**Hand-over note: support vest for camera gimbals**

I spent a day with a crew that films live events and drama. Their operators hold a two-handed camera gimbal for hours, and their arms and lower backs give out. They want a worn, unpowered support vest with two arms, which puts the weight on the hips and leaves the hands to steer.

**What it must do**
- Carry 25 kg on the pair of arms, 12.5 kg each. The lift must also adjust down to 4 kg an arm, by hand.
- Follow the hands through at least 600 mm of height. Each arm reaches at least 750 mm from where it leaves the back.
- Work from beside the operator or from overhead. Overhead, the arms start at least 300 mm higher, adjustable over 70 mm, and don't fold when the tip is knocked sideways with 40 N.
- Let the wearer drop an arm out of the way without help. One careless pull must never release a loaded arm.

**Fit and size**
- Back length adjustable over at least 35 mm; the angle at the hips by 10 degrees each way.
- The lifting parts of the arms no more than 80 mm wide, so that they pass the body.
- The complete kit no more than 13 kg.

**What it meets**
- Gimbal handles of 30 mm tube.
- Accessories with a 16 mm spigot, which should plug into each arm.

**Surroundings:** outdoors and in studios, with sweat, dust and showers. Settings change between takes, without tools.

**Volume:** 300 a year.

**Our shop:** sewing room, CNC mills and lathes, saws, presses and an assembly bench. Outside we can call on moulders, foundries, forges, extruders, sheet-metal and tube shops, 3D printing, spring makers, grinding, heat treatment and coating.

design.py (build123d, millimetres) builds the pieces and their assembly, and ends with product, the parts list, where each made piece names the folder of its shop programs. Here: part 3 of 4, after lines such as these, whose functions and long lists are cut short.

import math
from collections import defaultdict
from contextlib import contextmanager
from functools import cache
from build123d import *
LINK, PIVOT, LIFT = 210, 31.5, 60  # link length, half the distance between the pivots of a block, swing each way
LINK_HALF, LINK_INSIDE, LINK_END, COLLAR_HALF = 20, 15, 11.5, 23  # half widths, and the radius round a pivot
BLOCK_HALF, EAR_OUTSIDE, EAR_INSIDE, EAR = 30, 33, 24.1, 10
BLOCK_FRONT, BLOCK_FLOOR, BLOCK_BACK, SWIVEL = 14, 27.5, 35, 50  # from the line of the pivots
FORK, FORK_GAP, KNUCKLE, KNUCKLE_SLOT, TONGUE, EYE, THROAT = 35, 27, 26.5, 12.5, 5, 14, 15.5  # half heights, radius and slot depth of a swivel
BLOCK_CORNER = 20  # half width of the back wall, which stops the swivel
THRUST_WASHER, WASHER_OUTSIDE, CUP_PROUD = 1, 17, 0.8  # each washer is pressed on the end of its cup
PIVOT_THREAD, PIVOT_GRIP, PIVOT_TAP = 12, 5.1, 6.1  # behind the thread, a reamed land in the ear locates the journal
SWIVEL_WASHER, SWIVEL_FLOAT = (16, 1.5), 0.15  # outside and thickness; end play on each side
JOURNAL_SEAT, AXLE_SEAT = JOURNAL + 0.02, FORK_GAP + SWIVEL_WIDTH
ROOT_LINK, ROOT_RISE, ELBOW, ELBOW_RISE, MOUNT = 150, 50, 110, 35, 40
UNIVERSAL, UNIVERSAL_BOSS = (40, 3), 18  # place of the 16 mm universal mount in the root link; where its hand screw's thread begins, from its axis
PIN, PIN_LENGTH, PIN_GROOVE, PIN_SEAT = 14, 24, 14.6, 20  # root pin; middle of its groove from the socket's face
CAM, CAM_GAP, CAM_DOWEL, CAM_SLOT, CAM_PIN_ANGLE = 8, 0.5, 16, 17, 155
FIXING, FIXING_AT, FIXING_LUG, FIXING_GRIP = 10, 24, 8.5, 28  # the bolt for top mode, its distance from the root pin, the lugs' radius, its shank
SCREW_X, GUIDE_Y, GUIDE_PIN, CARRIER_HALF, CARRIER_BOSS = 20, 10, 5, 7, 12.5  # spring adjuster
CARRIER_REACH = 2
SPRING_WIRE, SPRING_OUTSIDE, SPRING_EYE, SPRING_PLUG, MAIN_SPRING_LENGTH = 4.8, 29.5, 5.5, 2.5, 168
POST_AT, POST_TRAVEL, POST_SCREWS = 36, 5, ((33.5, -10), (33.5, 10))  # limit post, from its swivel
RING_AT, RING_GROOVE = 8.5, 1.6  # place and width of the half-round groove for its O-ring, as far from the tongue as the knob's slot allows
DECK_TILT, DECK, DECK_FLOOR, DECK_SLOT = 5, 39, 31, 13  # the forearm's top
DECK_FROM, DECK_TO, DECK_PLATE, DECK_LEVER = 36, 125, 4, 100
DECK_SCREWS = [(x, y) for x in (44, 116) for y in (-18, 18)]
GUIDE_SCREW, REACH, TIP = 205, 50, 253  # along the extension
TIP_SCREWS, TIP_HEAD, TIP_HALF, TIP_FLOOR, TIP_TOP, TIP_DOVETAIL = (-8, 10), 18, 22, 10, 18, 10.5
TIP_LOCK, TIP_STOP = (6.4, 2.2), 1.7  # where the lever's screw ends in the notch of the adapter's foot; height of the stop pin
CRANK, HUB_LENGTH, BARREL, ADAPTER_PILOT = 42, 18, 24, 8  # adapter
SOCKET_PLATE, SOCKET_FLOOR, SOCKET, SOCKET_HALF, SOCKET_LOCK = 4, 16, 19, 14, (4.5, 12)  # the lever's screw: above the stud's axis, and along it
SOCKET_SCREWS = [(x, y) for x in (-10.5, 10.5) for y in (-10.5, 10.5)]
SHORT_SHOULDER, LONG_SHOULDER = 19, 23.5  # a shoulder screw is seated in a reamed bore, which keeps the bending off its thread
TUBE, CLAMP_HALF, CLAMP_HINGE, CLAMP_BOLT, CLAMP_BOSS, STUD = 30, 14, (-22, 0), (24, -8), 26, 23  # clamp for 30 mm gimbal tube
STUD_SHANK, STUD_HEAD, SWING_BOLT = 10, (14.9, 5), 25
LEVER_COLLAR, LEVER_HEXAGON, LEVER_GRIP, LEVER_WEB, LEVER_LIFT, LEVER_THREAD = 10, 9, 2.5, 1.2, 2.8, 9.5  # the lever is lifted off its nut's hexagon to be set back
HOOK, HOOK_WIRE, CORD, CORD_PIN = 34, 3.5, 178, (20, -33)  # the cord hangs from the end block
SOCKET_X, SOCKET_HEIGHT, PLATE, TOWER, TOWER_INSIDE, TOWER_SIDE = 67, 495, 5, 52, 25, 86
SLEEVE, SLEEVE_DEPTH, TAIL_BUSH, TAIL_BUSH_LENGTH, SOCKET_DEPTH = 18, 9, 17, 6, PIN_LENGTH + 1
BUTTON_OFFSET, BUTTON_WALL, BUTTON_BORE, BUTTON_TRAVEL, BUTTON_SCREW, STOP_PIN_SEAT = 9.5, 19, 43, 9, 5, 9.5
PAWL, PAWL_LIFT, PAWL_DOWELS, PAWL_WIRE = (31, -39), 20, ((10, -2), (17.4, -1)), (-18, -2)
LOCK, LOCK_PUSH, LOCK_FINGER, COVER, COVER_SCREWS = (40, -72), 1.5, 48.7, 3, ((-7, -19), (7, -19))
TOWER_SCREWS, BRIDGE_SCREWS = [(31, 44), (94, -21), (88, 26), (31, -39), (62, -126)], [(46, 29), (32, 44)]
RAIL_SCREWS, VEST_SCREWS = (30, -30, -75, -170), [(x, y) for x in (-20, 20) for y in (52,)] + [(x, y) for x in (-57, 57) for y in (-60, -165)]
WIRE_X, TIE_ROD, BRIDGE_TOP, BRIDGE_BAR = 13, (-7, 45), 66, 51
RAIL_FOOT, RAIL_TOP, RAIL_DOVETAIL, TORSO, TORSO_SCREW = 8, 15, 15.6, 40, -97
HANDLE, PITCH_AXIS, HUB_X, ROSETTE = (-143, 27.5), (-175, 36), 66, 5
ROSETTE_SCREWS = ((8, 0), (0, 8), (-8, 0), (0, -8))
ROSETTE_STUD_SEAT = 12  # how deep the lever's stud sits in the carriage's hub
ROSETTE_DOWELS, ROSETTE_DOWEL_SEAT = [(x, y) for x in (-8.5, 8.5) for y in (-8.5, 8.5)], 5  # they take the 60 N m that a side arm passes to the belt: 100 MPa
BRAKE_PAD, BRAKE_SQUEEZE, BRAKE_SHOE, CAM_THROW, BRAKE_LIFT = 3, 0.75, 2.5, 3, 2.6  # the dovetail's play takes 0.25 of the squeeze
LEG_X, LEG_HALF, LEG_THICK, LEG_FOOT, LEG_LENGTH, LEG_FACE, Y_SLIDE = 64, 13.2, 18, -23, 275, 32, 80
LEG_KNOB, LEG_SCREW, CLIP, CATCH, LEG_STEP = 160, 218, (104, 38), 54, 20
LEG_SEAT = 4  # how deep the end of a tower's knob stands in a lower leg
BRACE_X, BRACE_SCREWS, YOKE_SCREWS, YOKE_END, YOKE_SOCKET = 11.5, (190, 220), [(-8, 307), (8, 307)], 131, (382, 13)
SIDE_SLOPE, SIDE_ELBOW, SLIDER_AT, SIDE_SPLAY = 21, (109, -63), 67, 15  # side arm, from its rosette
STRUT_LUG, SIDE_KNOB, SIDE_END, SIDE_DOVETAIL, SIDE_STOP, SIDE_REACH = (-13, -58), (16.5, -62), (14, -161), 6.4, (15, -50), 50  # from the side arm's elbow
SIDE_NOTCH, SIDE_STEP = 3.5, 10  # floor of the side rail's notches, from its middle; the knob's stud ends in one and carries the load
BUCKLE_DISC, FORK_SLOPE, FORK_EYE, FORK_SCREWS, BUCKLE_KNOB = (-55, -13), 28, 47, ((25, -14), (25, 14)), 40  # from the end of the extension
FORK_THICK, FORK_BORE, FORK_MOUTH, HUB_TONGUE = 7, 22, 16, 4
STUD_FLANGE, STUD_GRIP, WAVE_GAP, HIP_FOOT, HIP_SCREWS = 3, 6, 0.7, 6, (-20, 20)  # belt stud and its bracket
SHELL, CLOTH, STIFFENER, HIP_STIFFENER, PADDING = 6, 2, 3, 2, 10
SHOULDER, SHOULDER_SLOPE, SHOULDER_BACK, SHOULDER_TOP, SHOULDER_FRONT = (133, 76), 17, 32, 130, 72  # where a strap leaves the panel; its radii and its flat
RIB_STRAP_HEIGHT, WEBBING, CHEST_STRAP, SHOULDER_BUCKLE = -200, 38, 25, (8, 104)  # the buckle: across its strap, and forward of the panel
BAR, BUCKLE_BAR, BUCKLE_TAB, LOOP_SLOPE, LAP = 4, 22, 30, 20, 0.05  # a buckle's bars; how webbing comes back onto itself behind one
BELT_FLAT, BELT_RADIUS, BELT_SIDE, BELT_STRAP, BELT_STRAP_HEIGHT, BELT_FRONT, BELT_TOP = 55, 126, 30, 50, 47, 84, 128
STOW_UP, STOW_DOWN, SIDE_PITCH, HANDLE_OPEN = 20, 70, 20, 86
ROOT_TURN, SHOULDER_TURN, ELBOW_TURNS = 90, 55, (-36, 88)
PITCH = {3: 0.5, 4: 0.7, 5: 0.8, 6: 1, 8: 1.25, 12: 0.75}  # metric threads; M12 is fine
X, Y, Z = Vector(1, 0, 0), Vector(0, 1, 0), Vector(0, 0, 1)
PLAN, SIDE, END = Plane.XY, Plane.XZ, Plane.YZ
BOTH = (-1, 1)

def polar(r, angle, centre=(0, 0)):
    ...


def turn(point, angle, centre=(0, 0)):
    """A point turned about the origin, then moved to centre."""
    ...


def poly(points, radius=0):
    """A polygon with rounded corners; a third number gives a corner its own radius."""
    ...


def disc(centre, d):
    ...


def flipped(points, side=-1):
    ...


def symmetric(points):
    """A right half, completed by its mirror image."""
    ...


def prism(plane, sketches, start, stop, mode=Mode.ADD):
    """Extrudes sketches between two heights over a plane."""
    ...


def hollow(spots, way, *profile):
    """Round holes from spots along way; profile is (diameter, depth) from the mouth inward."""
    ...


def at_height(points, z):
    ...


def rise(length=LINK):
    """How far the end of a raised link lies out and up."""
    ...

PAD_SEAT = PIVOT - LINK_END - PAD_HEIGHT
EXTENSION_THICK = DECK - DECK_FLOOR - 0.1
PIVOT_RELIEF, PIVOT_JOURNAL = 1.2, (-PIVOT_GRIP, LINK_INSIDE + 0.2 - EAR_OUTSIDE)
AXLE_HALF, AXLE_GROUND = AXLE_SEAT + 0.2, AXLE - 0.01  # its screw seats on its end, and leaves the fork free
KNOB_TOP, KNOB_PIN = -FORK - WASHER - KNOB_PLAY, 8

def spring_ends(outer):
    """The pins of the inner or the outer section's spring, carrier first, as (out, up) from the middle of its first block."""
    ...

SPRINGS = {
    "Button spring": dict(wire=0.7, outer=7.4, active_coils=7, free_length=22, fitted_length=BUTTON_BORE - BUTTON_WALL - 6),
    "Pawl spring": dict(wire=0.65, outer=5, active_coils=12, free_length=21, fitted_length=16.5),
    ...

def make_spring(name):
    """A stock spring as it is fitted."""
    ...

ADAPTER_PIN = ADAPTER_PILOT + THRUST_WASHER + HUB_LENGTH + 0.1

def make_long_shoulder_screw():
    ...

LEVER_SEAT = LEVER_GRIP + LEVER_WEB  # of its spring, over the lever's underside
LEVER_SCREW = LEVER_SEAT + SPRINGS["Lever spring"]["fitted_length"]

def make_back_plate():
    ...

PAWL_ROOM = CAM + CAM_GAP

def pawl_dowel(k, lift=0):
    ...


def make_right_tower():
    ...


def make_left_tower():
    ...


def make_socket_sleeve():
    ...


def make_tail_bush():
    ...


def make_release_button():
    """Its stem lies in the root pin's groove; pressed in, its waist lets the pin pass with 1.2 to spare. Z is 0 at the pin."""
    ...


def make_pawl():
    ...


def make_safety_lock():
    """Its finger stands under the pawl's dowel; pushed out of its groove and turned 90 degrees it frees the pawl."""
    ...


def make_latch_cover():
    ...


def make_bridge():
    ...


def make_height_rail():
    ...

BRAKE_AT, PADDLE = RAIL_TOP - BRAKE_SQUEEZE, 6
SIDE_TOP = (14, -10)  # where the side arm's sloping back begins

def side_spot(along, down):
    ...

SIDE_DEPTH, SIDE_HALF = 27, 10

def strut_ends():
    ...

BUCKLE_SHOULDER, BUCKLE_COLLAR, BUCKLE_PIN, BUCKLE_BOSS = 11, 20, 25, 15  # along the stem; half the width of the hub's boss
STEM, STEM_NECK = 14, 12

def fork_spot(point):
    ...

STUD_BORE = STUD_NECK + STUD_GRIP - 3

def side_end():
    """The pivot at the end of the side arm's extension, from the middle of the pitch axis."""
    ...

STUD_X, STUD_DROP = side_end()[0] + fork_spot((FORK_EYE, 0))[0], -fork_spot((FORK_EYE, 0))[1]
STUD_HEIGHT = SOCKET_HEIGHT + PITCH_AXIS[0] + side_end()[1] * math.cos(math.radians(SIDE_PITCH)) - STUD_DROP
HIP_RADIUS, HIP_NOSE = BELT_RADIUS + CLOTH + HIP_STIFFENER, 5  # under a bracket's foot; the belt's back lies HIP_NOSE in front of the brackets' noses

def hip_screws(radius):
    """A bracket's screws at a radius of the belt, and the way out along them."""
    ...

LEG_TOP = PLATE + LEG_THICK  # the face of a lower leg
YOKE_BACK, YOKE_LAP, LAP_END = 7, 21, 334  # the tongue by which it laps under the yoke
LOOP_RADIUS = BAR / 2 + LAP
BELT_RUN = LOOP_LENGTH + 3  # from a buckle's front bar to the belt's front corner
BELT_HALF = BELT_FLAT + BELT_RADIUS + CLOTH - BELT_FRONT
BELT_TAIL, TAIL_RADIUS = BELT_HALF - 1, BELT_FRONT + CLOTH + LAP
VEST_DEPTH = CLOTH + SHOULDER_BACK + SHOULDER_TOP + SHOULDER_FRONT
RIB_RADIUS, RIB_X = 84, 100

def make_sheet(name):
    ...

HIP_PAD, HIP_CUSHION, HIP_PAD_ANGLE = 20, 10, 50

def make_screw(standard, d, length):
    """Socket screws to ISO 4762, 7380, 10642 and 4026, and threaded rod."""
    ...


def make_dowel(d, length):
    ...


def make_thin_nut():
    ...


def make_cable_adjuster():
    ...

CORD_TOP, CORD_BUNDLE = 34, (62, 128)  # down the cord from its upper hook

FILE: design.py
@cache
def make_housing_stop():
    """Holds the end of a cable's housing and lets the wire pass"""
    with BuildPart() as stop:
        prism(SIDE, poly(symmetric([(9, 0), (9, 2), (4, 2), (4, 8, 3)])), -7, 7)
        hollow([(0, 7, 4)], -Y, (5, 0), (5, 10), (2.2, 10), (2.2, 14))
    return stop.part


@cache
def make_wire_nipple():
    with BuildPart() as nipple:
        prism(PLAN, disc((0, 0), 3.4), -3.5, 3.5)
    return nipple.part


# ---------------------------------------------------------------- putting it together
def facing(frame, point, z_dir, x_dir=None):
    """A place in a frame, with its z along z_dir."""
    return frame * Location(Plane(point, x_dir=x_dir, z_dir=z_dir))


def point_in(frame, point=(0, 0, 0)):
    return [round(v, 3) for v in (frame * Pos(point)).position]


def way_in(frame, way):
    return [round(v, 6) for v in (frame * Pos(way)).position - frame.position]


def hand(side):
    """Turns a piece that is the same on both faces over, for the left side."""
    return Rot(0, 0 if side > 0 else 180, 0)


class Rig:
    """Gathers each copy's place and body, and the joints, joins and order of assembly. On a thread, glue means thread locker."""

    def __init__(self):
        self.places, self.bodies = defaultdict(list), defaultdict(list, vest=[])
        self.lists = {key: [] for key in ("joins", "joints", "stops", "loops", "couples", "springs", "cables", "tools", "carries", "order")}
        self.steps, self.beside = self.lists["order"], []

    def copy(self, piece, at, body):
        self.places[piece].append(at)
        self.bodies[body].append(name := f"{piece}-{len(self.places[piece])}")
        return name

    def step(self, names, way=None, travel=60, **how):
        self.steps.append({"put": names, **({"from": way, "travel": travel} if way and self.steps and "in_place" not in how else {}), **how})

    def put(self, piece, at, body, way=Z, travel=60, join=None, **how):
        """A copy that comes from way, in its own axes; join is (other copy, kind)."""
        name = self.copy(piece, at, body)
        self.step([name], way_in(at, way), travel, **how)
        if join:
            self.join(name, *join)
        return name

    def put_all(self, piece, places, body, way=Z, travel=40, join=None):
        """Copies that come the same way, in one step."""
        names = [self.copy(piece, at, body) for at in places]
        self.step(names, way_in(places[0], way), travel)
        for name in names if join else []:
            self.join(name, *join)
        return names

    def screws(self, piece, frame, points, z_dir, body, locked_in=None):
        """locked_in: the copy in which thread locker holds them."""
        return self.put_all(piece, [facing(frame, p, z_dir) for p in points], body, join=locked_in and (locked_in, "glue"))

    @contextmanager
    def group(self, name, frame=None, way=Z, travel=150, **how):
        """What is put inside is built aside, and then comes from way."""
        outer, self.steps = self.steps, []
        yield
        self.lists["order"].append({"group": name, "steps": self.steps})
        self.steps = outer
        self.step(["@" + name], way_in(frame or Location(), way), travel, **how)

    def join(self, a, b, kind):
        self.lists["joins"].append([a, b, kind])

    def joint(self, name, kind, on, frame, axis, span=None, moves=None, stops=(), **more):
        self.lists["joints"].append({"name": name, "type": kind, "on": on, "moves": moves or name, "at": point_in(frame), "axis": way_in(frame, axis), **({"range": span} if span else {}), **more})
        self.lists["stops"] += [{"joint": name, "at": at, "between": [a, b]} for at, a, b in stops]

    def spring(self, piece, at, start, end, way=Z, travel=40):
        body, length = (start, SPRINGS[piece]["fitted_length"]) if piece in SPRINGS else (end, MAIN_SPRING_LENGTH)
        self.lists["springs"].append({"copy": self.put(piece, at, body, way, travel), "from": [start, point_in(at)], "to": [end, point_in(at, (0, 0, length))]})

    def clamp_screw(self, knob, thread, length, tip, body):
        """A knob or lever locked on a stud whose tip stands at tip, pointing down z; gives the stud."""
        with self.group(f"knob {len(self.lists['order'])}", tip, Z, 40):
            stud = self.put(f"Stud M{thread}x{length}", tip * Pos(0, 0, length), body)
            self.put(knob, tip * Pos(0, 0, length - (9 if thread == 6 else 7)), body, join=(stud, "glue"))
        return stud


SIDES = {1: "right", -1: "left"}
BACK = Location(Plane((0, 0, SOCKET_HEIGHT), x_dir=X, z_dir=-Y))
STOP_SWIVEL = round(math.degrees(math.atan2(SWIVEL - BLOCK_BACK, BLOCK_CORNER) + math.acos(EYE / math.hypot(SWIVEL - BLOCK_BACK, BLOCK_CORNER))), 1)
STOP_ROOT = (-49.5, round(2 * math.degrees(math.atan2(THROAT, EYE)), 1))  # on the stop screw's head, and on the mount block's side


def fit_lever(rig, name, at, body, stud=None):
    """A nut whose face is at, and its ratchet lever; stud: the one that the nut is locked on."""
    nut, foot = rig.put("Lever nut", at, body, travel=20, join=stud and (stud, "glue")), at * Pos(0, 0, LEVER_COLLAR)
    lever = rig.put("Wing lever", foot, name, travel=20)
    rig.spring("Lever spring", foot * Pos(0, 0, LEVER_SEAT), name, body, travel=20)
    screw = rig.put("Button screw M5x6", foot * Pos(0, 0, LEVER_SCREW), body, travel=20, join=(nut, "glue"))
    rig.joint(name, "slide", body, foot, Z, [0, LEVER_LIFT], stops=[(0, lever, nut), (LEVER_LIFT, lever, screw)])


def fit_swivel_washers(rig, frame, knuckle, body):
    for side in BOTH:
        rig.put("Swivel washer", facing(frame, (0, 0, side * (FORK_GAP - SWIVEL_FLOAT - SWIVEL_WASHER[1])), side * Z), body, travel=10, join=(knuckle, "glue"))


def fit_swivel(rig, frame, fork, fork_body, knuckle_body):
    for side in BOTH:
        rig.put("Swivel bearing", facing(frame, (0, 0, side * AXLE_SEAT), side * Z), fork_body, travel=20, join=(fork, "press"))
    axle = rig.put("Axle", facing(frame, (0, 0, AXLE_HALF), Z), knuckle_body, travel=80)
    rig.put("Axle screw", facing(frame, (0, 0, -AXLE_HALF), -Z), knuckle_body, travel=20, join=(axle, "glue"))


def fit_limit_post(rig, name, frame, face, link, link_body, after):
    """frame: at the swivel, with x along the link; face: the side that the knob is on."""
    at = facing(frame, (POST_AT, 0, 0), -X, Z)
    with rig.group(name, at, Z, 50):
        post = rig.put("Limit post", at, name)
        ring = rig.put("O-ring", at * Pos(0, 0, RING_AT), name, in_place="opened")
    plate = facing(frame, (0, face * EYE, 0), face * Y, X)
    cover = rig.put("Limit cover", plate, link_body)
    rig.screws("Countersunk screw M3x8", plate, at_height(POST_SCREWS, 3), Z, link_body)
    knob = rig.put("Limit knob", facing(frame, (POST_AT, 0, 0), face * Y), name, join=(post, "glue"))
    rig.joint(name, "slide", link_body, at, Z, [0, POST_TRAVEL], stops=[(0, knob, cover), (POST_TRAVEL, knob, cover)], holds_by=[ring, link], after=after)


def fit_adjuster(rig, name, frame, body, height, spring_at, link_body, outer):
    """A spring block with its knob, lead screw, carrier and spring; gives the block."""
    knob, carrier = f"{name} knob", f"{name} carrier"
    block, axis = rig.put("Spring block", frame, body), frame * Pos(SCREW_X, 0, 0)
    with rig.group(carrier, frame, -X, 50):
        slider = rig.put("Long carrier" if outer else "Spring carrier", frame * Pos(0, 0, height) * Rot(0 if outer else 180, 0, 0), carrier)
        rig.spring("Main spring", spring_at, carrier, link_body)
        rig.put("Hard dowel 6x12", facing(frame, (-CARRIER_REACH * outer, -6, height), Y), carrier, join=(slider, "press"))
    rig.put_all("Hard dowel 5x70", [axis * Pos(0, y, -FORK) for y in (-GUIDE_Y, GUIDE_Y)], body, travel=80, join=(block, "press"))
    rig.put("Washer M8", axis * Pos(0, 0, FORK), knob)
    screw = rig.put("Lead screw", axis, knob, travel=100)
    rig.put("Washer M6", axis * Pos(0, 0, KNOB_TOP), knob, -Z)
    grip = rig.put("Weight knob", axis * Pos(0, 0, KNOB_TOP), knob, -Z)
    rig.put("Hard dowel 2x16", facing(axis, (0, -8, KNOB_TOP - KNOB_PIN), Y), knob, join=(grip, "press"))
    under, over = (CARRIER_HALF, CARRIER_BOSS) if outer else (CARRIER_BOSS, CARRIER_HALF)
    low, high = round(under - FORK_GAP - height, 3), round(FORK_GAP - over - height, 3)
    rig.joint(knob, "hinge", body, axis, -Z, [round(end * 360 / PITCH[8], 3) for end in (low, high)])
    rig.joint(carrier, "slide", body, axis * Pos(0, 0, height), Z, [low, high], stops=[(low, slider, block), (high, slider, block)], holds_by=[slider, screw])
    rig.lists["couples"].append({"follows": carrier, "drive": knob, "ratio": PITCH[8] / 360, "between": [slider, screw]})
    return block


def fit_cups(rig, faces, housing, body):
    """Needle bearings that stand proud of their faces, each with its thrust washer pressed on."""
    cups = rig.put_all("Needle bearing", [face * Pos(0, 0, CUP_PROUD) for face in faces], body, travel=20, join=(housing, "press"))
    for washer, cup in zip(rig.put_all("Thrust washer", faces, body, travel=10), cups):
        rig.join(washer, cup, "press")


def fit_link(rig, piece, at, body, far):
    """A link with its four needle bearings and their thrust washers."""
    link = rig.put(piece, at, body)
    for side in BOTH:
        faces = [facing(at, (x, side * COLLAR_HALF, z), side * Y) for x, z in ((0, 0), far)]
        fit_cups(rig, faces, link, body)
    return link


def fit_pivot_screws(rig, frame, heights, body, block):
    for side in BOTH:
        rig.screws("Pivot screw", frame, [(0, side * EAR_OUTSIDE, z) for z in heights], side * Y, body, block)


def fit_section(rig, name, frame, near, far, outer, held):
    """A sprung parallelogram, raised to its upper stop. frame: the middle of its first block, x outward. Gives both blocks and the upper link."""
    upper_body, lower_body, adjuster = f"{name} lift", f"{name} lower link", name
    end = frame * Pos(rise()[0], 0, rise()[1])
    upper_at = frame * Pos(0, 0, PIVOT) * Rot(0, -LIFT + DECK_TILT * outer, 0)
    lower_at = frame * Pos(0, 0, -PIVOT) * Rot(0, -LIFT, 0)
    sprung, sprung_body, plain, plain_body = (frame, near, end, far) if outer else (end, far, frame, near)
    (x0, z0), (x1, z1) = spring_ends(outer)
    spring_at = facing(frame, (x0, 0, z0), Vector(x1 - x0, 0, z1 - z0), Vector(z1 - z0, 0, x0 - x1))
    sprung_block = fit_adjuster(rig, adjuster, sprung * Rot(0, 0, 180 * outer), sprung_body, z0 if outer else z0 - rise()[1], spring_at, lower_body if outer else upper_body, outer)
    with rig.group(lower_body, frame, -Z, 120):
        lower = fit_link(rig, "Lower link", lower_at, lower_body, (LINK, 0))
        seats = [lower_at * Pos(LINK / 2, side * LINK_HALF, PAD_SEAT) for side in BOTH]
        pads = rig.put_all("Stop pad", seats, lower_body, join=(lower, "glue"))
    fit_pivot_screws(rig, sprung, [-PIVOT], sprung_body, sprung_block)
    with rig.group(upper_body, frame, Z, 120):
        upper = fit_link(rig, "Forearm" if outer else "Upper link", upper_at, upper_body, polar(LINK, DECK_TILT * outer))
    fit_pivot_screws(rig, sprung, [PIVOT], sprung_body, sprung_block)
    # Here, with the carrier at its end and the link swung past its stop, the spring is shut, so its second pin goes in without a puller.
    rig.put("Hard dowel 6x40", facing(frame, (x1, -LINK_HALF, z1), Y), lower_body if outer else upper_body, join=(lower if outer else upper, "press"))
    plain_block = rig.put("End block" if outer else "Root block", plain * Rot(0, 0, 0 if outer else 180), plain_body, Vector(rise(1)[0], 0, rise(1)[1] * (1 if outer else -1)), 80)
    fit_pivot_screws(rig, plain, [-PIVOT, PIVOT], plain_body, plain_block)
    rig.joint(upper_body, "hinge", near, upper_at, -Y, [-2 * LIFT, 0], stops=[(0, upper, pads[0]), (-2 * LIFT, upper, pads[0])], holds_by="load", after=held)
    rig.joint(lower_body, "hinge", near, lower_at, -Y)
    rig.joint(far, "hinge", upper_body, end * Pos(0, 0, PIVOT), -Y)
    rig.lists["loops"].append({"between": [lower_body, far], "at": point_in(end, (0, 0, -PIVOT)), "axis": way_in(end, Y)})
    return (sprung_block, plain_block, upper) if outer else (plain_block, sprung_block, upper)

def fit_tube_clamp(rig, name, at, body, stud):
    """A clamp, shut; gives its body and its stud."""
    jaw = rig.put("Clamp body", at, body)
    rig.put("Clamp cap", at, body, Y)
    rig.put("Swing bolt", facing(at, (*CLAMP_BOLT, 0), Y, Z), body, Y)
    rig.put("Hard dowel 4x28", at * Pos(*CLAMP_HINGE, -CLAMP_HALF), body, join=(jaw, "press"))
    rig.put("Rivet 4x28", at * Pos(*CLAMP_BOLT, CLAMP_HALF), body)
    fit_lever(rig, f"{name} lever", facing(at, (CLAMP_BOLT[0], 9, 0), Y, (1, 0, -0.5)), body)
    return jaw, rig.put(stud, facing(at, (0, -CLAMP_BOSS, 0), -Y), body, join=(jaw, "glue"))


def fit_tip_bearings(rig, at, hub, body):
    """at: the top of the hub's thrust washer."""
    under = at * Pos(0, 0, -THRUST_WASHER)
    fit_cups(rig, [under], hub, body)
    rig.put("Needle bearing", facing(under, (0, 0, -HUB_LENGTH), -Z), body, travel=20, join=(hub, "press"))


def fit_tip_pin(rig, at, seat_in, body):
    rig.put("Adapter pin", facing(at, (0, 0, ADAPTER_PILOT - ADAPTER_PIN), -Z), body, join=(seat_in, "glue"))


def fit_adapter(rig, side, at, up, extension):
    """at: the floor of the tip clamp's dovetail; up: the arm's upright in those axes."""
    swivel, barrel, clamp = (f"{SIDES[side]} {what}" for what in ("tip swivel", "tip barrel", "side clamp"))
    post_at = at * Pos(-CRANK, 0, HUB_LENGTH + THRUST_WASHER)
    plate_at = facing(post_at, (0, side * (HUB_LENGTH / 2 + THRUST_WASHER), BARREL), side * Y, up)
    socket_at = plate_at * Pos(0, 0, SOCKET_FLOOR)
    with rig.group(f"{SIDES[side]} adapter", at, Y, 60):
        foot = rig.put("Adapter foot", at, extension)
        fit_tip_bearings(rig, post_at, foot, extension)
        post = rig.put("Adapter post", post_at, swivel)
        fit_tip_pin(rig, post_at, post, swivel)
        fit_tip_bearings(rig, plate_at, post, swivel)
        with rig.group(barrel, plate_at, Z, 30):
            plate = rig.put("Socket plate", plate_at, barrel)
            rig.put("Adapter socket", socket_at, barrel)
            rig.screws("Button screw M3x8", socket_at, at_height(SOCKET_SCREWS, -SOCKET_PLATE), -Z, barrel)
        fit_tip_pin(rig, plate_at, plate, barrel)
        with rig.group(clamp, socket_at, X, 40):
            jaw, _ = fit_tube_clamp(rig, clamp, facing(socket_at, (0, 0, 0.1 + STUD + CLAMP_BOSS), -side * X, -side * Y), barrel, "Clamp stud")
        tip = math.sqrt((STUD_SHANK / 2) ** 2 - (SOCKET_LOCK[0] - 1.56) ** 2)  # the rim of its point meets the shank
        rig.clamp_screw("Small lever", 4, 20, facing(socket_at, (SOCKET_LOCK[0], -side * tip, SOCKET_LOCK[1]), -side * Y, X), barrel)
    rig.joint(swivel, "hinge", extension, post_at, side * Z, holds_by="hand")
    rig.joint(barrel, "hinge", swivel, post_at * Pos(0, 0, BARREL), -Y, holds_by="hand")
    rig.lists["tools"].append({"on": jaw, "at": point_in(rig.places["Clamp body"][-1]), "payload_kg": 12.5})
    rig.lists["carries"].append({"on": [jaw], "newtons": 123})


def fit_cord(rig, side, at, block, block_body):
    """A cord with its top clamp, hanging from the pin of the end block."""
    body, drop = f"{SIDES[side]} cord", HOOK - 7
    top = at * Pos(0, 0, 2.5 + HOOK_WIRE / 2 - 7 - drop)
    eye = top * Pos(0, 0, -CORD - HOOK + 4 - 31) * Rot(0, 0, 90)
    with rig.group(body, at, -Z, 60):
        with rig.group(f"{SIDES[side]} top clamp"):
            _, stud = fit_tube_clamp(rig, f"{SIDES[side]} top clamp", facing(eye, (0, 0, -STUD - CLAMP_BOSS), side * Y, side * X), body, "Eye stud")
            ring = rig.put("Eye bolt", eye, body, join=(stud, "glue"))
        parts = [rig.copy("Snap hook", top * Pos(0, 0, -CORD - drop) * Rot(-90, 0, 0), body), rig.copy("Snap hook", top * Pos(0, 0, drop) * Rot(90, 0, 0), body),
                 rig.copy("Short sleeve", top, body), rig.copy("Long sleeve", top * Pos(0, 0, -CORD) * Rot(180, 0, 0), body), rig.copy("Elastic cord", top, body),
                 rig.copy("Rope ratchet", top * Pos(0, 0, -sum((CORD_TOP, CORD_BUNDLE[0])) / 2) * Rot(0, 0, 90 - 90 * side), body)]
        rig.step(parts, in_place="opened")
        rig.join(parts[0], ring, "linked")
    rig.put("Hard dowel 5x16", facing(at, (0, -8, 0), Y), block_body, join=(block, "press"))
    rig.joint(body, "hinge", block_body, at, -Y, slack=True)


def fit_forearm_top(rig, side, deck, forearm, body):
    """Deck plate, extension and tip clamp on the outer section's upper link."""
    name = f"{SIDES[side]} extension"
    slide_at = deck * Pos(0, 0, DECK_FLOOR)
    clamp_at = slide_at * Pos(TIP, 0, EXTENSION_THICK)
    up = Vector(*polar(1, 90 - LIFT + DECK_TILT)).rotate(Axis.X, 90)
    slide = rig.put("Extension", slide_at, name)
    rig.put("Deck plate", deck * Pos(0, 0, DECK), body)
    rig.screws("Countersunk screw M3x8", deck, at_height(DECK_SCREWS, DECK + DECK_PLATE), Z, body)
    guide = rig.put("Button screw M4x12", deck * Pos(GUIDE_SCREW, 0, DECK), body, join=(forearm, "glue"))
    lock = rig.clamp_screw("Small lever", 4, 20, facing(slide_at, (DECK_LEVER, -side * (DECK_SLOT - 0.05), 4), -side * Y, -X), body)
    clamp = rig.put("Tip clamp", clamp_at, name)
    for way in BOTH:
        rig.screws("Button screw M4x12", clamp_at, [(x, way * TIP_HALF, -EXTENSION_THICK / 2) for x in TIP_SCREWS], way * Y, name)
    rig.put("Dowel 4x8", clamp_at * Pos(0, 0, TIP_FLOOR + TIP_STOP - 8), name, join=(clamp, "press"))
    fit_adapter(rig, side, clamp_at * Pos(0, 0, TIP_FLOOR), up, name)
    rig.clamp_screw("Small lever", 4, 20, facing(clamp_at, (TIP_LOCK[0], 0, TIP_FLOOR + TIP_LOCK[1]), X, side * Y), name)
    rig.joint(name, "slide", body, slide_at * Pos(DECK_LEVER, 0, 4), X, [0, REACH], stops=[(0, slide, guide), (REACH, slide, guide)], holds_by=[lock, slide])


def fit_arm(rig, side, pawl, stop_pin, button):
    name = lambda what: f"{SIDES[side]} {what}"
    socket = BACK * Pos(side * SOCKET_X, 0, TOWER)
    mount = facing(socket, (0, 0, 0), Y, Z)
    root = mount * Pos(MOUNT, 0, 0) * Rot(0, 0, side * ROOT_TURN)
    shoulder = root * Pos(ROOT_LINK, 0, ROOT_RISE)
    inner = shoulder * Rot(0, 0, side * SHOULDER_TURN) * Pos(SWIVEL, 0, 0)
    elbow = inner * Pos(rise()[0] + SWIVEL, 0, rise()[1]) * Rot(0, 0, side * ELBOW_TURNS[0])
    wrist = elbow * Pos(ELBOW, 0, ELBOW_RISE)
    outer = wrist * Rot(0, 0, side * ELBOW_TURNS[1]) * Pos(SWIVEL, 0, 0)
    stow, root_body, shoulder_body, first, second = map(name, ("stow", "root swivel", "shoulder swivel", "first elbow", "second elbow"))
    straight = dict.fromkeys((stow, root_body, shoulder_body), 0)
    with rig.group(name("arm"), socket, Z, 60, aside={button: way_in(BACK, -side * BUTTON_TRAVEL * X)}):
        with rig.group(name("inner section")):
            root_block, inner_block, _ = fit_section(rig, name("inner"), inner, shoulder_body, name("inner end"), False, straight)
        with rig.group(name("elbow link"), elbow, X, 60):
            elbow_link = rig.put("Elbow link", elbow, first)
            for swivel in (elbow, wrist):
                fit_swivel_washers(rig, swivel, elbow_link, first)
            fit_limit_post(rig, name("first elbow post"), elbow, -side, elbow_link, first, {first: -ELBOW_TURNS[0]})
            fit_limit_post(rig, name("second elbow post"), wrist * Rot(0, 0, 180), side, elbow_link, first, {second: -ELBOW_TURNS[1]})
        fit_swivel(rig, elbow, inner_block, name("inner end"), first)
        with rig.group(name("outer section"), outer, X, 60):
            outer_block, end_block, forearm = fit_section(rig, name("outer"), outer, second, name("outer end"), True, straight | {first: 0, second: 0, name("inner lift"): 0})
            fit_forearm_top(rig, side, rig.places["Forearm"][-1], forearm, name("outer lift"))
            fit_cord(rig, side, rig.places["End block"][-1] * Pos(CORD_PIN[0], 0, CORD_PIN[1]), end_block, name("outer end"))
        fit_swivel(rig, wrist, outer_block, second, first)
        with rig.group(name("root link"), root, -X, 60):
            root_link = rig.put("Root link", root, root_body)
            fit_swivel_washers(rig, shoulder, root_link, root_body)
            rig.put("Universal bush", facing(root, (UNIVERSAL[0], -side * (EYE - 3), UNIVERSAL[1]), -side * Y, -Z), root_body, join=(root_link, "press"))
            rig.clamp_screw("Wing knob", 6, 45, facing(root, (UNIVERSAL[0], 0, UNIVERSAL[1] - 8.2), -Z, X), root_body)
            fit_limit_post(rig, name("shoulder post"), shoulder * Rot(0, 0, 180), side, root_link, root_body, {shoulder_body: -SHOULDER_TURN})
        fit_swivel(rig, shoulder, root_block, shoulder_body, root_body)
        with rig.group(name("mount"), root, -X, 60):
            block = rig.put("Mount block", mount, stow)
            fit_swivel_washers(rig, root, block, stow)
            rig.put("Root pin", facing(mount, (0, 0, 0), X, Z), stow, -Z, join=(block, "press"))
            rig.put("Hard dowel 4x28", facing(mount, (CAM_GAP + CAM + PIN_SEAT / 2, -EYE, 0), Y), stow, join=(block, "press"))
            pins = rig.put_all("Spring pin 5x16", [facing(mount, (2, 0, k * CAM_DOWEL), X) for k in BOTH], stow, -Z, join=(block, "press"))
            cam = rig.put("Latch cam", socket * Pos(0, 0, CAM_GAP + CAM / 2) * hand(side), stow, -side * Z)
            for pin in pins:
                rig.join(cam, pin, "press")
            stop = rig.put("Cap screw M4x5", facing(mount, (MOUNT - 1, -side * EYE, 18), -side * Y), stow)
        fit_swivel(rig, root, root_link, root_body, stow)
    rig.joint(stow, "hinge", "vest", socket, side * Z, [-STOW_DOWN, STOW_UP], stops=[(STOW_UP, cam, stop_pin), (-STOW_DOWN, cam, stop_pin)], holds_by=[cam, pawl],
              after={name("safety lock.turn"): -90 * side, name("pawl"): PAWL_LIFT})
    low, high = (round(a - ROOT_TURN, 1) for a in STOP_ROOT)
    rig.joint(root_body, "hinge", stow, root, side * Z, [low, high], stops=[(low, root_link, stop), (high, root_link, block)], holds_by="hand")
    for body, on, frame, drawn, pair in ((shoulder_body, root_body, shoulder, SHOULDER_TURN, (root_link, root_block)), (first, name("inner end"), elbow, ELBOW_TURNS[0], (elbow_link, inner_block)),
                                         (second, first, wrist, ELBOW_TURNS[1], (elbow_link, outer_block))):
        span = [round(k * STOP_SWIVEL - drawn, 1) for k in BOTH]
        clear = {"after": {shoulder_body: -SHOULDER_TURN}} if body == first else {}  # folded right in, the forearm and its cord must be clear of the wearer
        rig.joint(body, "hinge", on, frame, side * Z, span, stops=[(a, *pair) for a in span], holds_by="hand", **clear)


def fit_socket(rig, mouth, housing, body):
    rig.put("Tail bush", mouth * Pos(0, 0, TAIL_BUSH_LENGTH - SOCKET_DEPTH), body, join=(housing, "press"))
    rig.put("Socket sleeve", mouth, body, join=(housing, "press"))


def fit_button(rig, name, at, screw_at, housing, body):
    """at: where the button's axis passes the root pin."""
    rig.spring("Button spring", at * Pos(0, 0, BUTTON_WALL - BUTTON_BORE), body, name, travel=60)
    button = rig.put("Release button", at, name)
    screw = rig.put("Set screw M3x12", screw_at, body, join=(housing, "glue"))
    rig.joint(name, "slide", body, at, -Z, [0, BUTTON_TRAVEL], stops=[(0, button, screw), (BUTTON_TRAVEL, button, screw)])
    return button


def fit_tower(rig, side):
    """Gives the tower, its pawl, its stop pin and its release button."""
    name = lambda what: f"{SIDES[side]} {what}"
    spot = lambda x, y, z: BACK * Pos(side * x, y, z)
    tower = rig.put(f"{SIDES[side].title()} tower", BACK, "vest")
    fit_socket(rig, spot(SOCKET_X, 0, TOWER), tower, "vest")
    stop_pin = rig.put("Hard dowel 5x16", spot(*polar(CAM_SLOT, CAM_PIN_ANGLE, (SOCKET_X, 0)), TOWER - STOP_PIN_SEAT), "vest", join=(tower, "press"))
    bore = spot(SOCKET_X, BUTTON_OFFSET, TOWER - PIN_GROOVE)
    button = fit_button(rig, name("release button"), facing(bore, (0, 0, 0), side * X), facing(bore, (side * BUTTON_SCREW, 14.4, 0), Y), tower, "vest")
    lock, pawl = name("safety lock"), name("pawl")
    rig.spring("Lock spring", spot(*LOCK, 31), "vest", lock)
    x, y = pawl_dowel(1)
    rig.spring("Pawl spring", facing(BACK, (side * (x - 0.3), y - 1.5 - SPRINGS["Pawl spring"]["fitted_length"], 46.2), Y, Z), "vest", pawl, X)
    with rig.group(lock, BACK, Z, 30):
        rig.put("Latch cover", spot(*LOCK, TOWER - COVER), "vest")
        stem = rig.put("Safety lock", spot(*LOCK, 0), lock)
        rig.put("Dowel 3x32", facing(spot(*LOCK, LOCK_FINGER), (0, -3, 0), Y), lock, join=(stem, "press"))
    rig.screws("Countersunk screw M3x8", spot(*LOCK, TOWER), at_height(COVER_SCREWS, 0), Z, "vest")
    with rig.group(pawl, BACK, Z, 30):
        lever = rig.put("Pawl", spot(*PAWL, TOWER + PAWL_ROOM / 2) * hand(side), pawl)
        rig.put("Dowel 3x14", spot(*pawl_dowel(0), 46), pawl, join=(lever, "press"))
        rig.put("Wire nipple", spot(PAWL[0] + PAWL_WIRE[0], PAWL[1] + PAWL_WIRE[1], TOWER + PAWL_ROOM / 2), pawl)
        dowel = rig.put("Dowel 3x18", spot(*pawl_dowel(1), 42), pawl, join=(lever, "press"))
    rig.put("Long shoulder screw", spot(*PAWL, TOWER + PAWL_ROOM), "vest", join=(tower, "glue"))
    rig.joint(lock, "turn-slide", "vest", spot(*LOCK, TOWER), -Z, {"slide": [0, LOCK_PUSH], "turn": sorted([0, -90 * side])}, after={lock + ".slide": LOCK_PUSH})
    rig.joint(pawl, "hinge", "vest", spot(*PAWL, TOWER), -side * Z, [0, PAWL_LIFT], stops=[(0, dowel, tower), (PAWL_LIFT, dowel, tower)], after={lock + ".turn": -90 * side, name("stow"): 3})
    return tower, lever, stop_pin, button


def fit_torso_slide(rig, tower):
    """The rail with its carriage, index shoe and handle; gives the carriage."""
    torso, handle_at = "torso slide", BACK * Pos(0, *HANDLE)
    with rig.group("rail", BACK, -Y, 260):
        rail = rig.put("Height rail", BACK, "vest")
        carriage = rig.put("Height carriage", BACK, torso, -Y, 120)
        screw = rig.put("Cap screw M4x16", BACK * Pos(0, TORSO_SCREW, 28), torso)
        with rig.group("brake", BACK, Z, 40):
            pad = rig.put("Brake pad", BACK * Pos(0, HANDLE[0], BRAKE_AT), "brake shoe")
            shoe = rig.put("Brake shoe", BACK * Pos(0, HANDLE[0], BRAKE_AT + BRAKE_PAD), "brake shoe", join=(pad, "glue"))
        handle = rig.put("Height handle", handle_at, "height handle")
        rig.put("Hard dowel 5x48", facing(handle_at, (-24, 0, 0), X), torso, join=(carriage, "press"))
    rig.screws("Countersunk screw M5x12", BACK, [(0, y, 0) for y in RAIL_SCREWS], -Z, "vest")
    rig.joint("height handle", "hinge", torso, handle_at, -X, [0, HANDLE_OPEN], stops=[(HANDLE_OPEN, handle, tower)], holds_by=[handle, shoe])
    rig.joint("brake shoe", "slide", torso, BACK * Pos(0, HANDLE[0], RAIL_TOP), Z, [0, BRAKE_LIFT], stops=[(0, shoe, rail), (BRAKE_LIFT, shoe, handle)], holds_by=[shoe, handle], after={"height handle": HANDLE_OPEN})
    rig.joint(torso, "slide", "vest", BACK * Pos(0, HANDLE[0], RAIL_TOP), -Y, [0, TORSO], stops=[(0, screw, rail), (TORSO, screw, rail)], holds_by=[shoe, rail],
              after={"height handle": HANDLE_OPEN, "brake shoe": BRAKE_LIFT})
    return carriage


def fit_back_frame(rig):
    """Gives the height carriage, and each side's pawl, stop pin and release button."""
    latches = {}
    for side in SIDES:
        with rig.group(f"{SIDES[side]} tower", BACK, side * X, 30):
            tower, *latches[side] = fit_tower(rig, side)
        if side > 0:
            rig.put("Dowel 5x60", facing(BACK, (-30, *TIE_ROD), X), "vest", -Z, join=(tower, "press"))
    with rig.group("bridge", BACK, Z, 30):
        rig.put("Bridge", BACK * Pos(0, 0, TOWER), "vest")
        rig.screws("Cable adjuster", BACK, [(side * WIRE_X, BRIDGE_TOP, TOWER + CAM_GAP + CAM / 2) for side in SIDES], Y, "vest")
        rig.put_all("Thin nut M6", [facing(BACK, (side * WIRE_X, BRIDGE_BAR, TOWER + CAM_GAP + CAM / 2), -Y, Z) for side in SIDES], "vest", travel=12)
    rig.screws("Button screw M4x12", BACK, at_height(BRIDGE_SCREWS + flipped(BRIDGE_SCREWS), TOWER + 6), Z, "vest")
    rig.put("Back plate", BACK, "vest", -Z)
    rig.screws("Countersunk screw M5x12", BACK, at_height(TOWER_SCREWS + flipped(TOWER_SCREWS), 0), -Z, "vest")
    return fit_torso_slide(rig, tower), latches


def fit_buckle(rig, width, at, tab, body, sewn_to):
    """A buckle that lies on cloth, held there by a loop of webbing round its bar at -x; at: on the cloth, under the buckle's middle."""
    with rig.group(f"buckle {len(rig.lists['order'])}", at, Z, 30):
        buckle = rig.put(f"Buckle {width}", at * Pos(0, 0, CLOTH + LOOP_RADIUS), body)
        loop = rig.put(tab, at * Pos(-BUCKLE_BAR, 0, 0), body, in_place="threaded", join=(buckle, "sew"))
    rig.join(loop, sewn_to, "sew")
    return buckle


def fit_vest(rig):
    inside = -SHELL - CLOTH
    rig.put("Back shell", BACK * Pos(0, 0, -SHELL), "vest", -Z)
    with rig.group("cloth", BACK, -Z, 40):
        panel = rig.put("Back panel", BACK * Pos(0, 0, inside), "vest")
        rig.put("Binding", BACK * Pos(0, 0, -SHELL), "vest", join=(panel, "sew"))
        stiffener = rig.put("Back stiffener", BACK * Pos(0, 0, inside - STIFFENER), "vest", -Z, 10, join=(panel, "sew"))
        straps, front = {}, inside - VEST_DEPTH
        for side, word in SIDES.items():  # a shoulder strap slides under its webbing, which sets its length
            leaves = facing(BACK, (side * SHOULDER[0], SHOULDER[1], inside), -Z, (*polar(1, 90 - side * SHOULDER_SLOPE), 0))
            at, across = leaves * Pos(0, 0, CLOTH), side * SHOULDER_BUCKLE[0]
            with rig.group(f"{word} shoulder", at, X, 320):
                straps[side] = strap = rig.put(f"{word.title()} shoulder strap", at, "vest")
                pad = rig.put(f"{word.title()} shoulder pad", at * Pos(0, 0, CLOTH), "vest", -X, 80, join=(strap, "glue"))
                rig.put("Rib pad", BACK * Pos(side * 134, -84, front + CLOTH + PADDING), "vest", Z, 20, join=(pad, "glue"))
                buckle = fit_buckle(rig, WEBBING, facing(leaves, (SHOULDER_BACK, across, SHOULDER_BUCKLE[1]), X, -Z), "Shoulder tab", "vest", strap)
                webbing = rig.put("Shoulder webbing", leaves * Pos(0, across, 0), "vest", in_place="threaded", join=(buckle, "tie"))
            rig.join(webbing, panel, "sew")
        with rig.group("chest strap", BACK, -Z, 40):
            buckle = rig.put(f"Buckle {CHEST_STRAP}", facing(BACK, (0, -60, front - CLOTH - LOOP_RADIUS), -Z, X), "vest")
            for side, strap in straps.items():
                rig.join(rig.put("Chest strap", facing(BACK, (side * BUCKLE_BAR, -60, front), -Z, -side * X), "vest", in_place="threaded", join=(buckle, "tie")), strap, "sew")
        with rig.group("rib strap", BACK, -Y, 80):
            buckle = rig.put(f"Buckle {WEBBING}", facing(BACK, (0, RIB_STRAP_HEIGHT, front + CLOTH - LOOP_RADIUS), -Z, X), "vest")
            for side, strap in straps.items():
                rib = rig.put("Rib strap", facing(BACK, (side * RIB_X, RIB_STRAP_HEIGHT, inside), -Z, side * X), "vest", in_place="threaded", join=(buckle, "tie"))
                rig.join(rib, panel, "sew")
                rig.join(rib, strap, "sew")
    rig.screws("Button screw M5x16", BACK, at_height(VEST_SCREWS, inside - STIFFENER), -Z, "vest")
    rig.put("Back pad", facing(BACK, (0, 0, inside - STIFFENER), -Z, -X), "vest", travel=30, join=(stiffener, "glue"))
    return panel


def fit_release_cable(rig, side, panel):
    """The wire from a pawl, and its housing, which crosses over, passes behind the other tower and ends in a stop on the chest, where the wire carries a ring."""
    wire = TOWER + CAM_GAP + CAM / 2
    through = lambda body, point, way: [body, point_in(BACK, point), way_in(BACK, Vector(way).normalized())]
    rig.lists["cables"].append({"d": 1.8, "finish": "steel", "through": [through("vest", (side * WIRE_X, BRIDGE_TOP, wire), -Y), through("vest", (side * WIRE_X, -20, wire), -Y),
                                                                        through(f"{SIDES[side]} pawl", (side * WIRE_X, PAWL[1] + PAWL_WIRE[1], wire - 0.25), -Y)]})
    rig.put("Wire ferrule", facing(BACK, (side * WIRE_X, -19, wire), Y), "vest", in_place="threaded")
    hook = BACK * Pos(-side * 146, 66, -SHELL) * Rot(0, 0, side * 32)
    rig.put("Cable hook", hook, "vest", join=(panel, "sew"))
    front, out = -SHELL - CLOTH - VEST_DEPTH - 4, -side
    way = [((side * WIRE_X, BRIDGE_TOP + 4, wire), Y), ((side * WIRE_X, BRIDGE_TOP + 16, wire), Y), ((out * 16, 115 + 3 * side, wire - 8 + 5 * side), (out, 0, -0.4)), ((out * 42, 84, 22), (0, -1, -0.9)), ((out * 42, 46, -3), -Y),
           ((out * 74, -6, -3), (out, 0, 0)), ((out * 114, 16, -3), (out * 0.6, 0.8, 0)), ((out * 146, 66, -3), (out * 0.53, 0.85, 0)), ((out * 163, 92, 0), (out * 0.53, 0.85, 0)),
           ((out * 178, 108, -24), (out * 0.2, 0.1, -1)), ((out * 180, 100, front + 80), -Z), ((out * 146, 26, front), -Y), ((out * 142, -10, front), -Y), ((out * 142, -20, front), -Y)]
    rig.lists["cables"].append({"d": 4.6, "finish": "black plastic", "through": [through("vest", *p) for p in way]})
    rig.lists["cables"].append({"d": 1.8, "finish": "steel", "through": [through("vest", (out * 142, y, front), -Y) for y in (-20, -35)]})
    rig.put("Housing stop", facing(BACK, (out * 142, -17, front + 4), -Z, -X), "vest", join=(f"{SIDES[out].title()} shoulder strap-1", "sew"))
    rig.put("Pull ring", BACK * Pos(out * 142, -50, front), "vest", -Z)


def fit_rosette(rig, at, hub, body):
    rig.put_all("Dowel 4x8", [at * Pos(*p, -ROSETTE_DOWEL_SEAT) for p in ROSETTE_DOWELS], body, travel=10, join=(hub, "press"))
    rosette = rig.put("Rosette", at, body)
    rig.screws("Countersunk screw M3x8", at, at_height(ROSETTE_SCREWS, ROSETTE - 1), Z, body)
    return rosette


def fit_side_arm(rig, side, pitch):
    """From the rosette down to the fork; gives the rosette, and the two copies that clamp the waist buckle."""
    body, belt = f"{SIDES[side]} side arm", "waist tilt"
    at = pitch * hand(side) * Pos(HUB_X + 2 * ROSETTE, 0, 0)
    rail_at = at * Pos(*SIDE_ELBOW, 0) * Rot(0, 0, SIDE_SPLAY)
    end = at * Pos(*turn(SIDE_END, SIDE_SPLAY, SIDE_ELBOW), 0)
    hub_at, face = end * Rot(-side * SIDE_PITCH, 0, 0), side * Z
    rosette = fit_rosette(rig, facing(at, (0, 0, 0), -X, Y), rig.put("Side arm", at, body), body)
    slider_at = at * Pos(*side_spot(SLIDER_AT - 3, SIDE_DEPTH), 0) * Rot(0, 0, -SIDE_SLOPE)
    slider = rig.put("Waist slider", slider_at, body, -Y)
    rig.put("Stud M6x45", facing(slider_at, (3, 38, 0), Y), body, join=(slider, "glue"))
    rig.put("Wing knob", facing(slider_at, (3, SIDE_DEPTH, 0), Y, X), body)
    rig.put("Side rail", rail_at, body, -Y)
    screw = rig.put("Button screw M6x25", facing(rail_at, face * SIDE_HALF, face), body)
    rig.put("Thin nut M6", facing(rail_at, face * -SIDE_HALF, -face), body, join=(screw, "glue"))
    a, b = (Vector(*p, side * 5) for p in strut_ends())
    rig.put("Waist strut", facing(at, a, face, b - a), body)
    rig.screws("Button screw M6x16", at, [p + face * 6 for p in (a, b)], face, body)
    slide = rig.put("Side extension", rail_at, body, -Y, 130)
    rig.put("Set screw M3x12", facing(rail_at, (SIDE_STOP[0] + 12, SIDE_STOP[1], 0), X), body, join=(slide, "glue"))
    rig.clamp_screw("Wing knob", 6, 20, facing(rail_at, (*SIDE_KNOB, side * SIDE_NOTCH), face, (1, side * 0.4, 0)), body)
    stem_at = facing(end, (0, 0, 0), -X, Z)
    across = Vector(*polar(1, 90 + side * SIDE_PITCH))
    with rig.group(f"{SIDES[side]} buckle stem", stem_at, Z, 40):
        stem = rig.put("Buckle stem", stem_at, body)
        rig.put("Dowel 3x20", facing(stem_at, across * -10 + Z * (BUCKLE_PIN + 2 * side), across), body, join=(stem, "press"))
    screw = rig.put("Button screw M6x30", facing(end, face * 12, face), body)
    rig.put("Thin nut M6", facing(end, face * -12, -face), body, join=(screw, "glue"))
    rig.put("Buckle hub", hub_at, belt, -X, 40)
    rig.put("Waist fork", facing(hub_at, (*BUCKLE_DISC, side * HUB_TONGUE), face, (*polar(1, 180 + FORK_SLOPE), 0)), belt)
    rig.screws("Button screw M5x14", hub_at, at_height(map(fork_spot, FORK_SCREWS), side * (HUB_TONGUE + FORK_THICK)), face, belt)
    tip = facing(hub_at, (-BUCKLE_KNOB, 0, side * STEM_NECK / 2), face, (0, -1, 0) if side > 0 else (-1, 0.5, 0))
    stud = rig.put("Stud M6x20", tip * Pos(0, 0, 20), belt)
    fit_lever(rig, f"{SIDES[side]} buckle lever", tip * Pos(0, 0, 12), belt, stud)
    return rosette, [stud, stem]


def fit_waist(rig, carriage):
    """Both side arms on the height carriage, and the belt in their forks."""
    torso, pitch = "torso slide", BACK * Pos(0, *PITCH_AXIS) * Rot(SIDE_PITCH, 0, 0)
    for side in SIDES:
        hub = facing(BACK, (side * HUB_X, *PITCH_AXIS), side * X, Z)
        fixed = fit_rosette(rig, hub, carriage, torso)
        rig.put("Stud M6x45", hub * Pos(0, 0, 45 - ROSETTE_STUD_SEAT), torso, join=(carriage, "glue"))
        with rig.group(f"{SIDES[side]} side arm", hub, Z, 40):
            rosette, tilt_clamp = fit_side_arm(rig, side, pitch)
        fit_lever(rig, f"{SIDES[side]} rosette lever", facing(hub, (0, 0, 2 * ROSETTE + SIDE_TOP[0]), Z, -side * Y), torso)
        rig.joint(f"{SIDES[side]} side arm", "hinge", torso, pitch * Pos(side * HUB_X, 0, 0), X, [0, 20] if side < 0 else None, **({"holds_by": [fixed, rosette]} if side < 0 else {}))
    x, y = side_end()
    buckle = pitch * Pos(0, y, 0) * Rot(-SIDE_PITCH, 0, 0)
    rig.joint("waist tilt", "hinge", "left side arm", buckle * Pos(BUCKLE_KNOB - x, 0, 0), X, [-15, 15], holds_by=tilt_clamp)
    rig.lists["loops"].append({"between": ["right side arm", "waist tilt"], "at": point_in(buckle, (x - BUCKLE_KNOB, 0, 0)), "axis": [1, 0, 0]})
    fit_belt(rig, buckle * Pos(0, -STUD_DROP, HUB_TONGUE - 0.1 - STUD_FLANGE - WAVE_GAP))


def fit_belt(rig, noses):
    """noses: midway between the faces of the two hip brackets. The belt is soft between them, so it follows the forks as the waist size is set."""
    body, outside = "waist tilt", BELT_RADIUS + CLOTH
    rear, studs = Pos(0, noses.position.Y + HIP_NOSE, 0), {}
    for side, word in SIDES.items():
        mouth = Vector(*polar(1, 180 + FORK_SLOPE))
        at = facing(noses, (side * STUD_X, 0, WAVE_GAP), Z, (side * mouth.X, mouth.Y, 0))
        studs[side] = rig.put("Belt stud", at, f"{word} belt stud", X, 40, turn={"at": point_in(at), "axis": way_in(at, Z), "angle": 90})
    with rig.group("belt", rear, Y, 40):
        shell, brackets = rig.put("Hip shell", facing(rear, (BELT_FLAT + outside, outside, 0), -X, -Y), body, -X), {}
        rig.put("Lumbar pad", facing(rear, (0, CLOTH, 0), Y, -X), body, join=(shell, "glue"))
        buckles = []
        for side, word in SIDES.items():
            rig.put("Hip stiffener", facing(rear, (side * BELT_FLAT, -HIP_STIFFENER, STUD_HEIGHT), Y, side * X), body, Vector(1, 0, -1), 40, join=(shell, "sew"))
            at = facing(noses, (side * STUD_X, 0, 0), Z, side * X)
            brackets[side] = rig.put("Hip bracket", at, body)
            spots, out = hip_screws(BELT_RADIUS)
            rig.screws("Button screw M5x10", at, spots, -out, body)
            curve = lambda angle: rear * Pos(side * BELT_FLAT, outside, 0) * Rot(0, 0, side * angle) * facing(Location(), (0, 0, 0), Y, -X)
            pad = rig.put(f"{word.title()} hip pad", curve(HIP_PAD_ANGLE), body, join=(shell, "glue"))
            rig.put("Hip cushion", curve(30), body, join=(pad, "glue"))
            buckle_at = facing(rear, (side * (BELT_FLAT + outside), outside + BUCKLE_TAB + BUCKLE_BAR, BELT_STRAP_HEIGHT), side * X, Y)
            buckles.append(fit_buckle(rig, BELT_STRAP, buckle_at, "Belt tab", body, shell))
        front = outside + BUCKLE_TAB + 2 * BUCKLE_BAR + BELT_RUN + TAIL_RADIUS + CLOTH
        strap = rig.put("Belt strap", facing(rear, (BELT_HALF, front, BELT_STRAP_HEIGHT), -Y, X), body, in_place="threaded")
        for side, buckle in zip(SIDES, buckles):
            rig.join(strap, buckle, "tie")
            rig.put("Tail binding", facing(rear, (side * BELT_HALF, front + 1, BELT_STRAP_HEIGHT), -Y, side * X), body, Vector(1, 0, -1), 20, join=(strap, "sew"))
    for side, word in SIDES.items():
        at = noses * Pos(side * STUD_X, 0, 0)
        washer = rig.put("Wave washer M8", at * Pos(0, 0, 0.1), body, -Y, 30)
        rig.put("Short shoulder screw", at * Pos(0, 0, WAVE_GAP + STUD_BORE), body, join=(brackets[side], "glue"))
        rig.joint(f"{word} belt stud", "hinge", body, at, Z, holds_by=[washer, studs[side]])


def fit_y_frame(rig):
    body, lower, lifted = "Y frame slide", {}, {}
    with rig.group("Y frame", BACK, Y, 120):
        yoke = rig.put("Yoke", BACK, body)
        for side, word in SIDES.items():
            mouth = facing(BACK, (side * YOKE_END, *YOKE_SOCKET), side * X)
            fit_socket(rig, mouth, yoke, body)
            button = BACK * Pos(side * (YOKE_END - PIN_GROOVE), YOKE_SOCKET[0] - BUTTON_OFFSET, YOKE_SOCKET[1])
            fit_button(rig, f"{word} yoke button", button, facing(button, (side * 14.4, -1, BUTTON_SCREW), side * X), yoke, body)
            at, clip = BACK * Pos(side * LEG_X, 0, 0), f"{word} leg clip"
            leg = rig.put(f"{word.title()} leg", at, body, -Z)
            rig.screws("Countersunk screw M5x20", at, at_height(YOKE_SCREWS, YOKE_BACK), -Z, body)
            lower[side] = rig.put("Lower leg", at, "vest", -Y, 220)
            guide = rig.put("Cap screw M4x12", at * Pos(0, LEG_SCREW, LEG_FACE - 4.4), "vest", join=(lower[side], "glue"))
            knob = rig.clamp_screw("Wing knob", 6, 20, facing(at, (side * LEG_HALF, LEG_KNOB, LEG_TOP - 1.5), side * X, Y), body)
            rig.spring("Clip spring", at * Pos(side * 10, CLIP[0] + 8, LEG_FACE - 6), body, clip)
            with rig.group(clip, at, Z, 30):
                lever = rig.put("Leg clip", at * Pos(0, *CLIP), clip)
                catch = rig.put("Clip catch", at * Pos(0, CLIP[0] - CATCH, CLIP[1]), clip, join=(lever, "press"))
            rig.put("Dowel 4x30", facing(at, (-15, *CLIP), X), body, side * Z, join=(leg, "press"))
            rig.joint(clip, "hinge", body, at * Pos(0, *CLIP), -X, [0, 12], stops=[(0, catch, lower[side]), (12, lever, leg)])
            lifted[clip] = 10
        rig.put("Brace", BACK * Pos(0, 0, LEG_FACE - 3.5), body)
        rig.screws("Countersunk screw M3x10", BACK, [(side * (LEG_X - BRACE_X), y, LEG_FACE + 1.5) for side in SIDES for y in BRACE_SCREWS], Z, body)
    for side in SIDES:
        rig.clamp_screw("Wing knob", 6, 45, facing(BACK, (side * (LEG_X + LEG_HALF - LEG_SEAT), 0, PLATE + LEG_THICK / 2), side * X, Y), "vest")
    rig.joint(body, "slide", "vest", BACK * Pos(-LEG_X, LEG_KNOB, LEG_TOP), Y, [0, Y_SLIDE], stops=[(0, guide, leg), (Y_SLIDE, guide, leg)], holds_by=[knob, lower[-1]], after=lifted)


def put_together():
    rig = Rig()
    carriage, latches = fit_back_frame(rig)
    panel = fit_vest(rig)
    fit_waist(rig, carriage)
    fit_y_frame(rig)
    for side in SIDES:
        fit_release_cable(rig, side, panel)
    for side in SIDES:
        fit_arm(rig, side, *latches[side])
    for side in SIDES:  # the fixing bolts lie by: in top mode each goes through the lugs of an arm's cam and of the yoke
        at = facing(Location(), (side * 495, -20, 4), -Z, (1, side * 0.3, 0))
        rig.beside += [rig.put("Fixing bolt", at, "vest", -Z), rig.put("Wing knob", at * Pos(0, 0, -FIXING_GRIP - 5) * Rot(180, 0, 0), "vest")]
    return rig


def pose(**values):
    values = {"stow": 0} | {key.replace("_", " "): v for key, v in values.items()}
    values["tip barrel"] = -values.get("outer lift", 0)
    return {f"{word} {key}": v for word in SIDES.values() for key, v in values.items()}


ALUMINIUM, STRONG_ALUMINIUM, BRONZE = "aluminium 6061-T6", "aluminium 7075-T6", "phosphor bronze"
TOUGH_STEEL, CASE_STEEL = "alloy steel 42CrMo4", "case-hardening steel 16MnCr5"
STAINLESS, CAST_STAINLESS, HARD_STAINLESS = "stainless steel 303", "stainless steel 304", "stainless steel 420"
ANODISED, BRIGHT, NYLON, NYLON_EDGE, MESH = "#1b1b1d anodised aluminium", "stainless steel", "#141414 fabric", "#1f1f1f fabric", "#6e6966 fabric"
SILVER = "#c4c0b8 anodised aluminium"
CORD_SET = "elastic cord 5 mm, for 40 kg, with rope ratchet and two snap hooks"
MAIN_SPRING = "shot-peened VDSiCr extension spring 4.8 x 29.5 x 159.6 with screwed-in eye plugs, 13 N/mm, 220 N initial, 1300 N at most"


def made(name, material=ALUMINIUM, finish=ANODISED):
    return {"folder": name.lower().replace(" ", "_"), "material": material, "finish": finish, **({"threads": THREADS[name]} if name in THREADS else {})}


def bought(name, finish=BRIGHT, **more):
    return {"bought": name, "finish": finish, **more}


def thread(male, d, start, length, way=-Z):
    return {"male": male, "d": d, "pitch": PITCH[d], "from": list(start), "to": list(Vector(start) + way * length)}


EAR_THREADS = [thread(False, PIVOT_THREAD, (0, side * EAR_OUTSIDE, z), PIVOT_TAP, -side * Y) for side in BOTH for z in (-PIVOT, PIVOT)]

THREADS = {  # where made pieces screw together, or on the stud of a knob
    "Pivot screw": [thread(True, PIVOT_THREAD, (0, 0, -PIVOT_RELIEF), PIVOT_GRIP - PIVOT_RELIEF)],
    **dict.fromkeys(("Root block", "Spring block", "End block"), EAR_THREADS),
    "Axle": [thread(False, 6, (0, 0, -2 * AXLE_HALF), 11, Z)],
    "Axle screw": [thread(True, 6, (0, 0, -1.6), 7.9)],
    "Lead screw": [thread(True, 8, (0, 0, FORK_GAP - 3), 2 * FORK_GAP - 5)],
    **dict.fromkeys(("Spring carrier", "Long carrier"), [thread(False, 8, (SCREW_X, 0, CARRIER_BOSS), CARRIER_BOSS + CARRIER_HALF)]),
    "Limit knob": [thread(True, 3, (0, 0, 2), 4.5)],
    "Limit post": [thread(False, 3, (0, 3, 0), 6, -Y)],
    "Short shoulder screw": [thread(True, 6, (0, 0, -SHORT_SHOULDER - 1.6), 6)],
    "Long shoulder screw": [thread(True, 6, (0, 0, -LONG_SHOULDER - 1.6), 6)],
    "Adapter pin": [thread(True, 6, (0, 0, -ADAPTER_PIN - 1.6), 6)],
    **dict.fromkeys(("Adapter post", "Socket plate"), [thread(False, 6, (0, 0, ADAPTER_PILOT), 8, Z)]),
    "Hip bracket": [thread(False, 6, (0, 0, STUD_BORE + WAVE_GAP - SHORT_SHOULDER), 9)],
    **{f"{word.title()} tower": [thread(False, 6, (side * PAWL[0], PAWL[1], TOWER + PAWL_ROOM - LONG_SHOULDER), 9)] for side, word in SIDES.items()},
    **dict.fromkeys(("Clamp stud", "Eye stud"), [thread(True, 8, (0, 0, -2), 8)]),
    "Clamp body": [thread(False, 8, (0, -CLAMP_BOSS, 0), 11, Y)],
    "Buckle hub": [thread(False, 6, (-BUCKLE_KNOB, 0, side * BUCKLE_BOSS), BUCKLE_BOSS - STEM / 2, -side * Z) for side in BOTH],
    **{f"{word.title()} leg": [thread(False, 6, (side * 22, LEG_KNOB, LEG_TOP - 1.5), 8.5, -side * X)] for side, word in SIDES.items()},
    "Fixing bolt": [thread(True, 6, (0, 0, -FIXING_GRIP - 1.6), 12.4)],
    "Root link": [thread(False, 6, (UNIVERSAL[0], 0, UNIVERSAL[1] - UNIVERSAL_BOSS), UNIVERSAL_BOSS - 11, Z)],
    "Wing knob": [thread(False, 6, (0, 0, 0), 9, Z)],
}


if __name__ == "__main__":
    rig = put_together()
    assembly = Compound(children=[
        *[at * make_right_tower() for at in rig.places["Right tower"]],  # Right tower
        *[at * make_socket_sleeve() for at in rig.places["Socket sleeve"]],  # Socket sleeve
        *[at * make_tail_bush() for at in rig.places["Tail bush"]],  # Tail bush
        *[at * make_spring("Button spring") for at in rig.places["Button spring"]],  # Button spring
        *[at * make_release_button() for at in rig.places["Release button"]],  # Release button
        *[at * make_screw("ISO4026", 3, 12) for at in rig.places["Set screw M3x12"]],  # Set screw M3x12
        *[at * make_spring("Lock spring") for at in rig.places["Lock spring"]],  # Lock spring
        *[at * make_spring("Pawl spring") for at in rig.places["Pawl spring"]],  # Pawl spring
        *[at * make_latch_cover() for at in rig.places["Latch cover"]],  # Latch cover
        *[at * make_safety_lock() for at in rig.places["Safety lock"]],  # Safety lock
        *[at * make_dowel(3, 32) for at in rig.places["Dowel 3x32"]],  # Dowel 3x32
        *[at * make_screw("ISO10642", 3, 8) for at in rig.places["Countersunk screw M3x8"]],  # Countersunk screw M3x8
        *[at * make_pawl() for at in rig.places["Pawl"]],  # Pawl
        *[at * make_dowel(3, 14) for at in rig.places["Dowel 3x14"]],  # Dowel 3x14
        *[at * make_wire_nipple() for at in rig.places["Wire nipple"]],  # Wire nipple
        *[at * make_dowel(3, 18) for at in rig.places["Dowel 3x18"]],  # Dowel 3x18
        *[at * make_long_shoulder_screw() for at in rig.places["Long shoulder screw"]],  # Long shoulder screw
        *[at * make_dowel(5, 60) for at in rig.places["Dowel 5x60"]],  # Dowel 5x60
        *[at * make_left_tower() for at in rig.places["Left tower"]],  # Left tower
        *[at * make_bridge() for at in rig.places["Bridge"]],  # Bridge
        *[at * make_cable_adjuster() for at in rig.places["Cable adjuster"]],  # Cable adjuster
        *[at * make_thin_nut() for at in rig.places["Thin nut M6"]],  # Thin nut M6
        *[at * make_screw("ISO7380", 4, 12) for at in rig.places["Button screw M4x12"]],  # Button screw M4x12
        *[at * make_back_plate() for at in rig.places["Back plate"]],  # Back plate
        *[at * make_screw("ISO10642", 5, 12) for at in rig.places["Countersunk screw M5x12"]],  # Countersunk screw M5x12
        *[at * make_height_rail() for at in rig.places["Height rail"]],  # Height rail
        *[at * make_sheet("Back shell") for at in rig.places["Back shell"]],  # Back shell
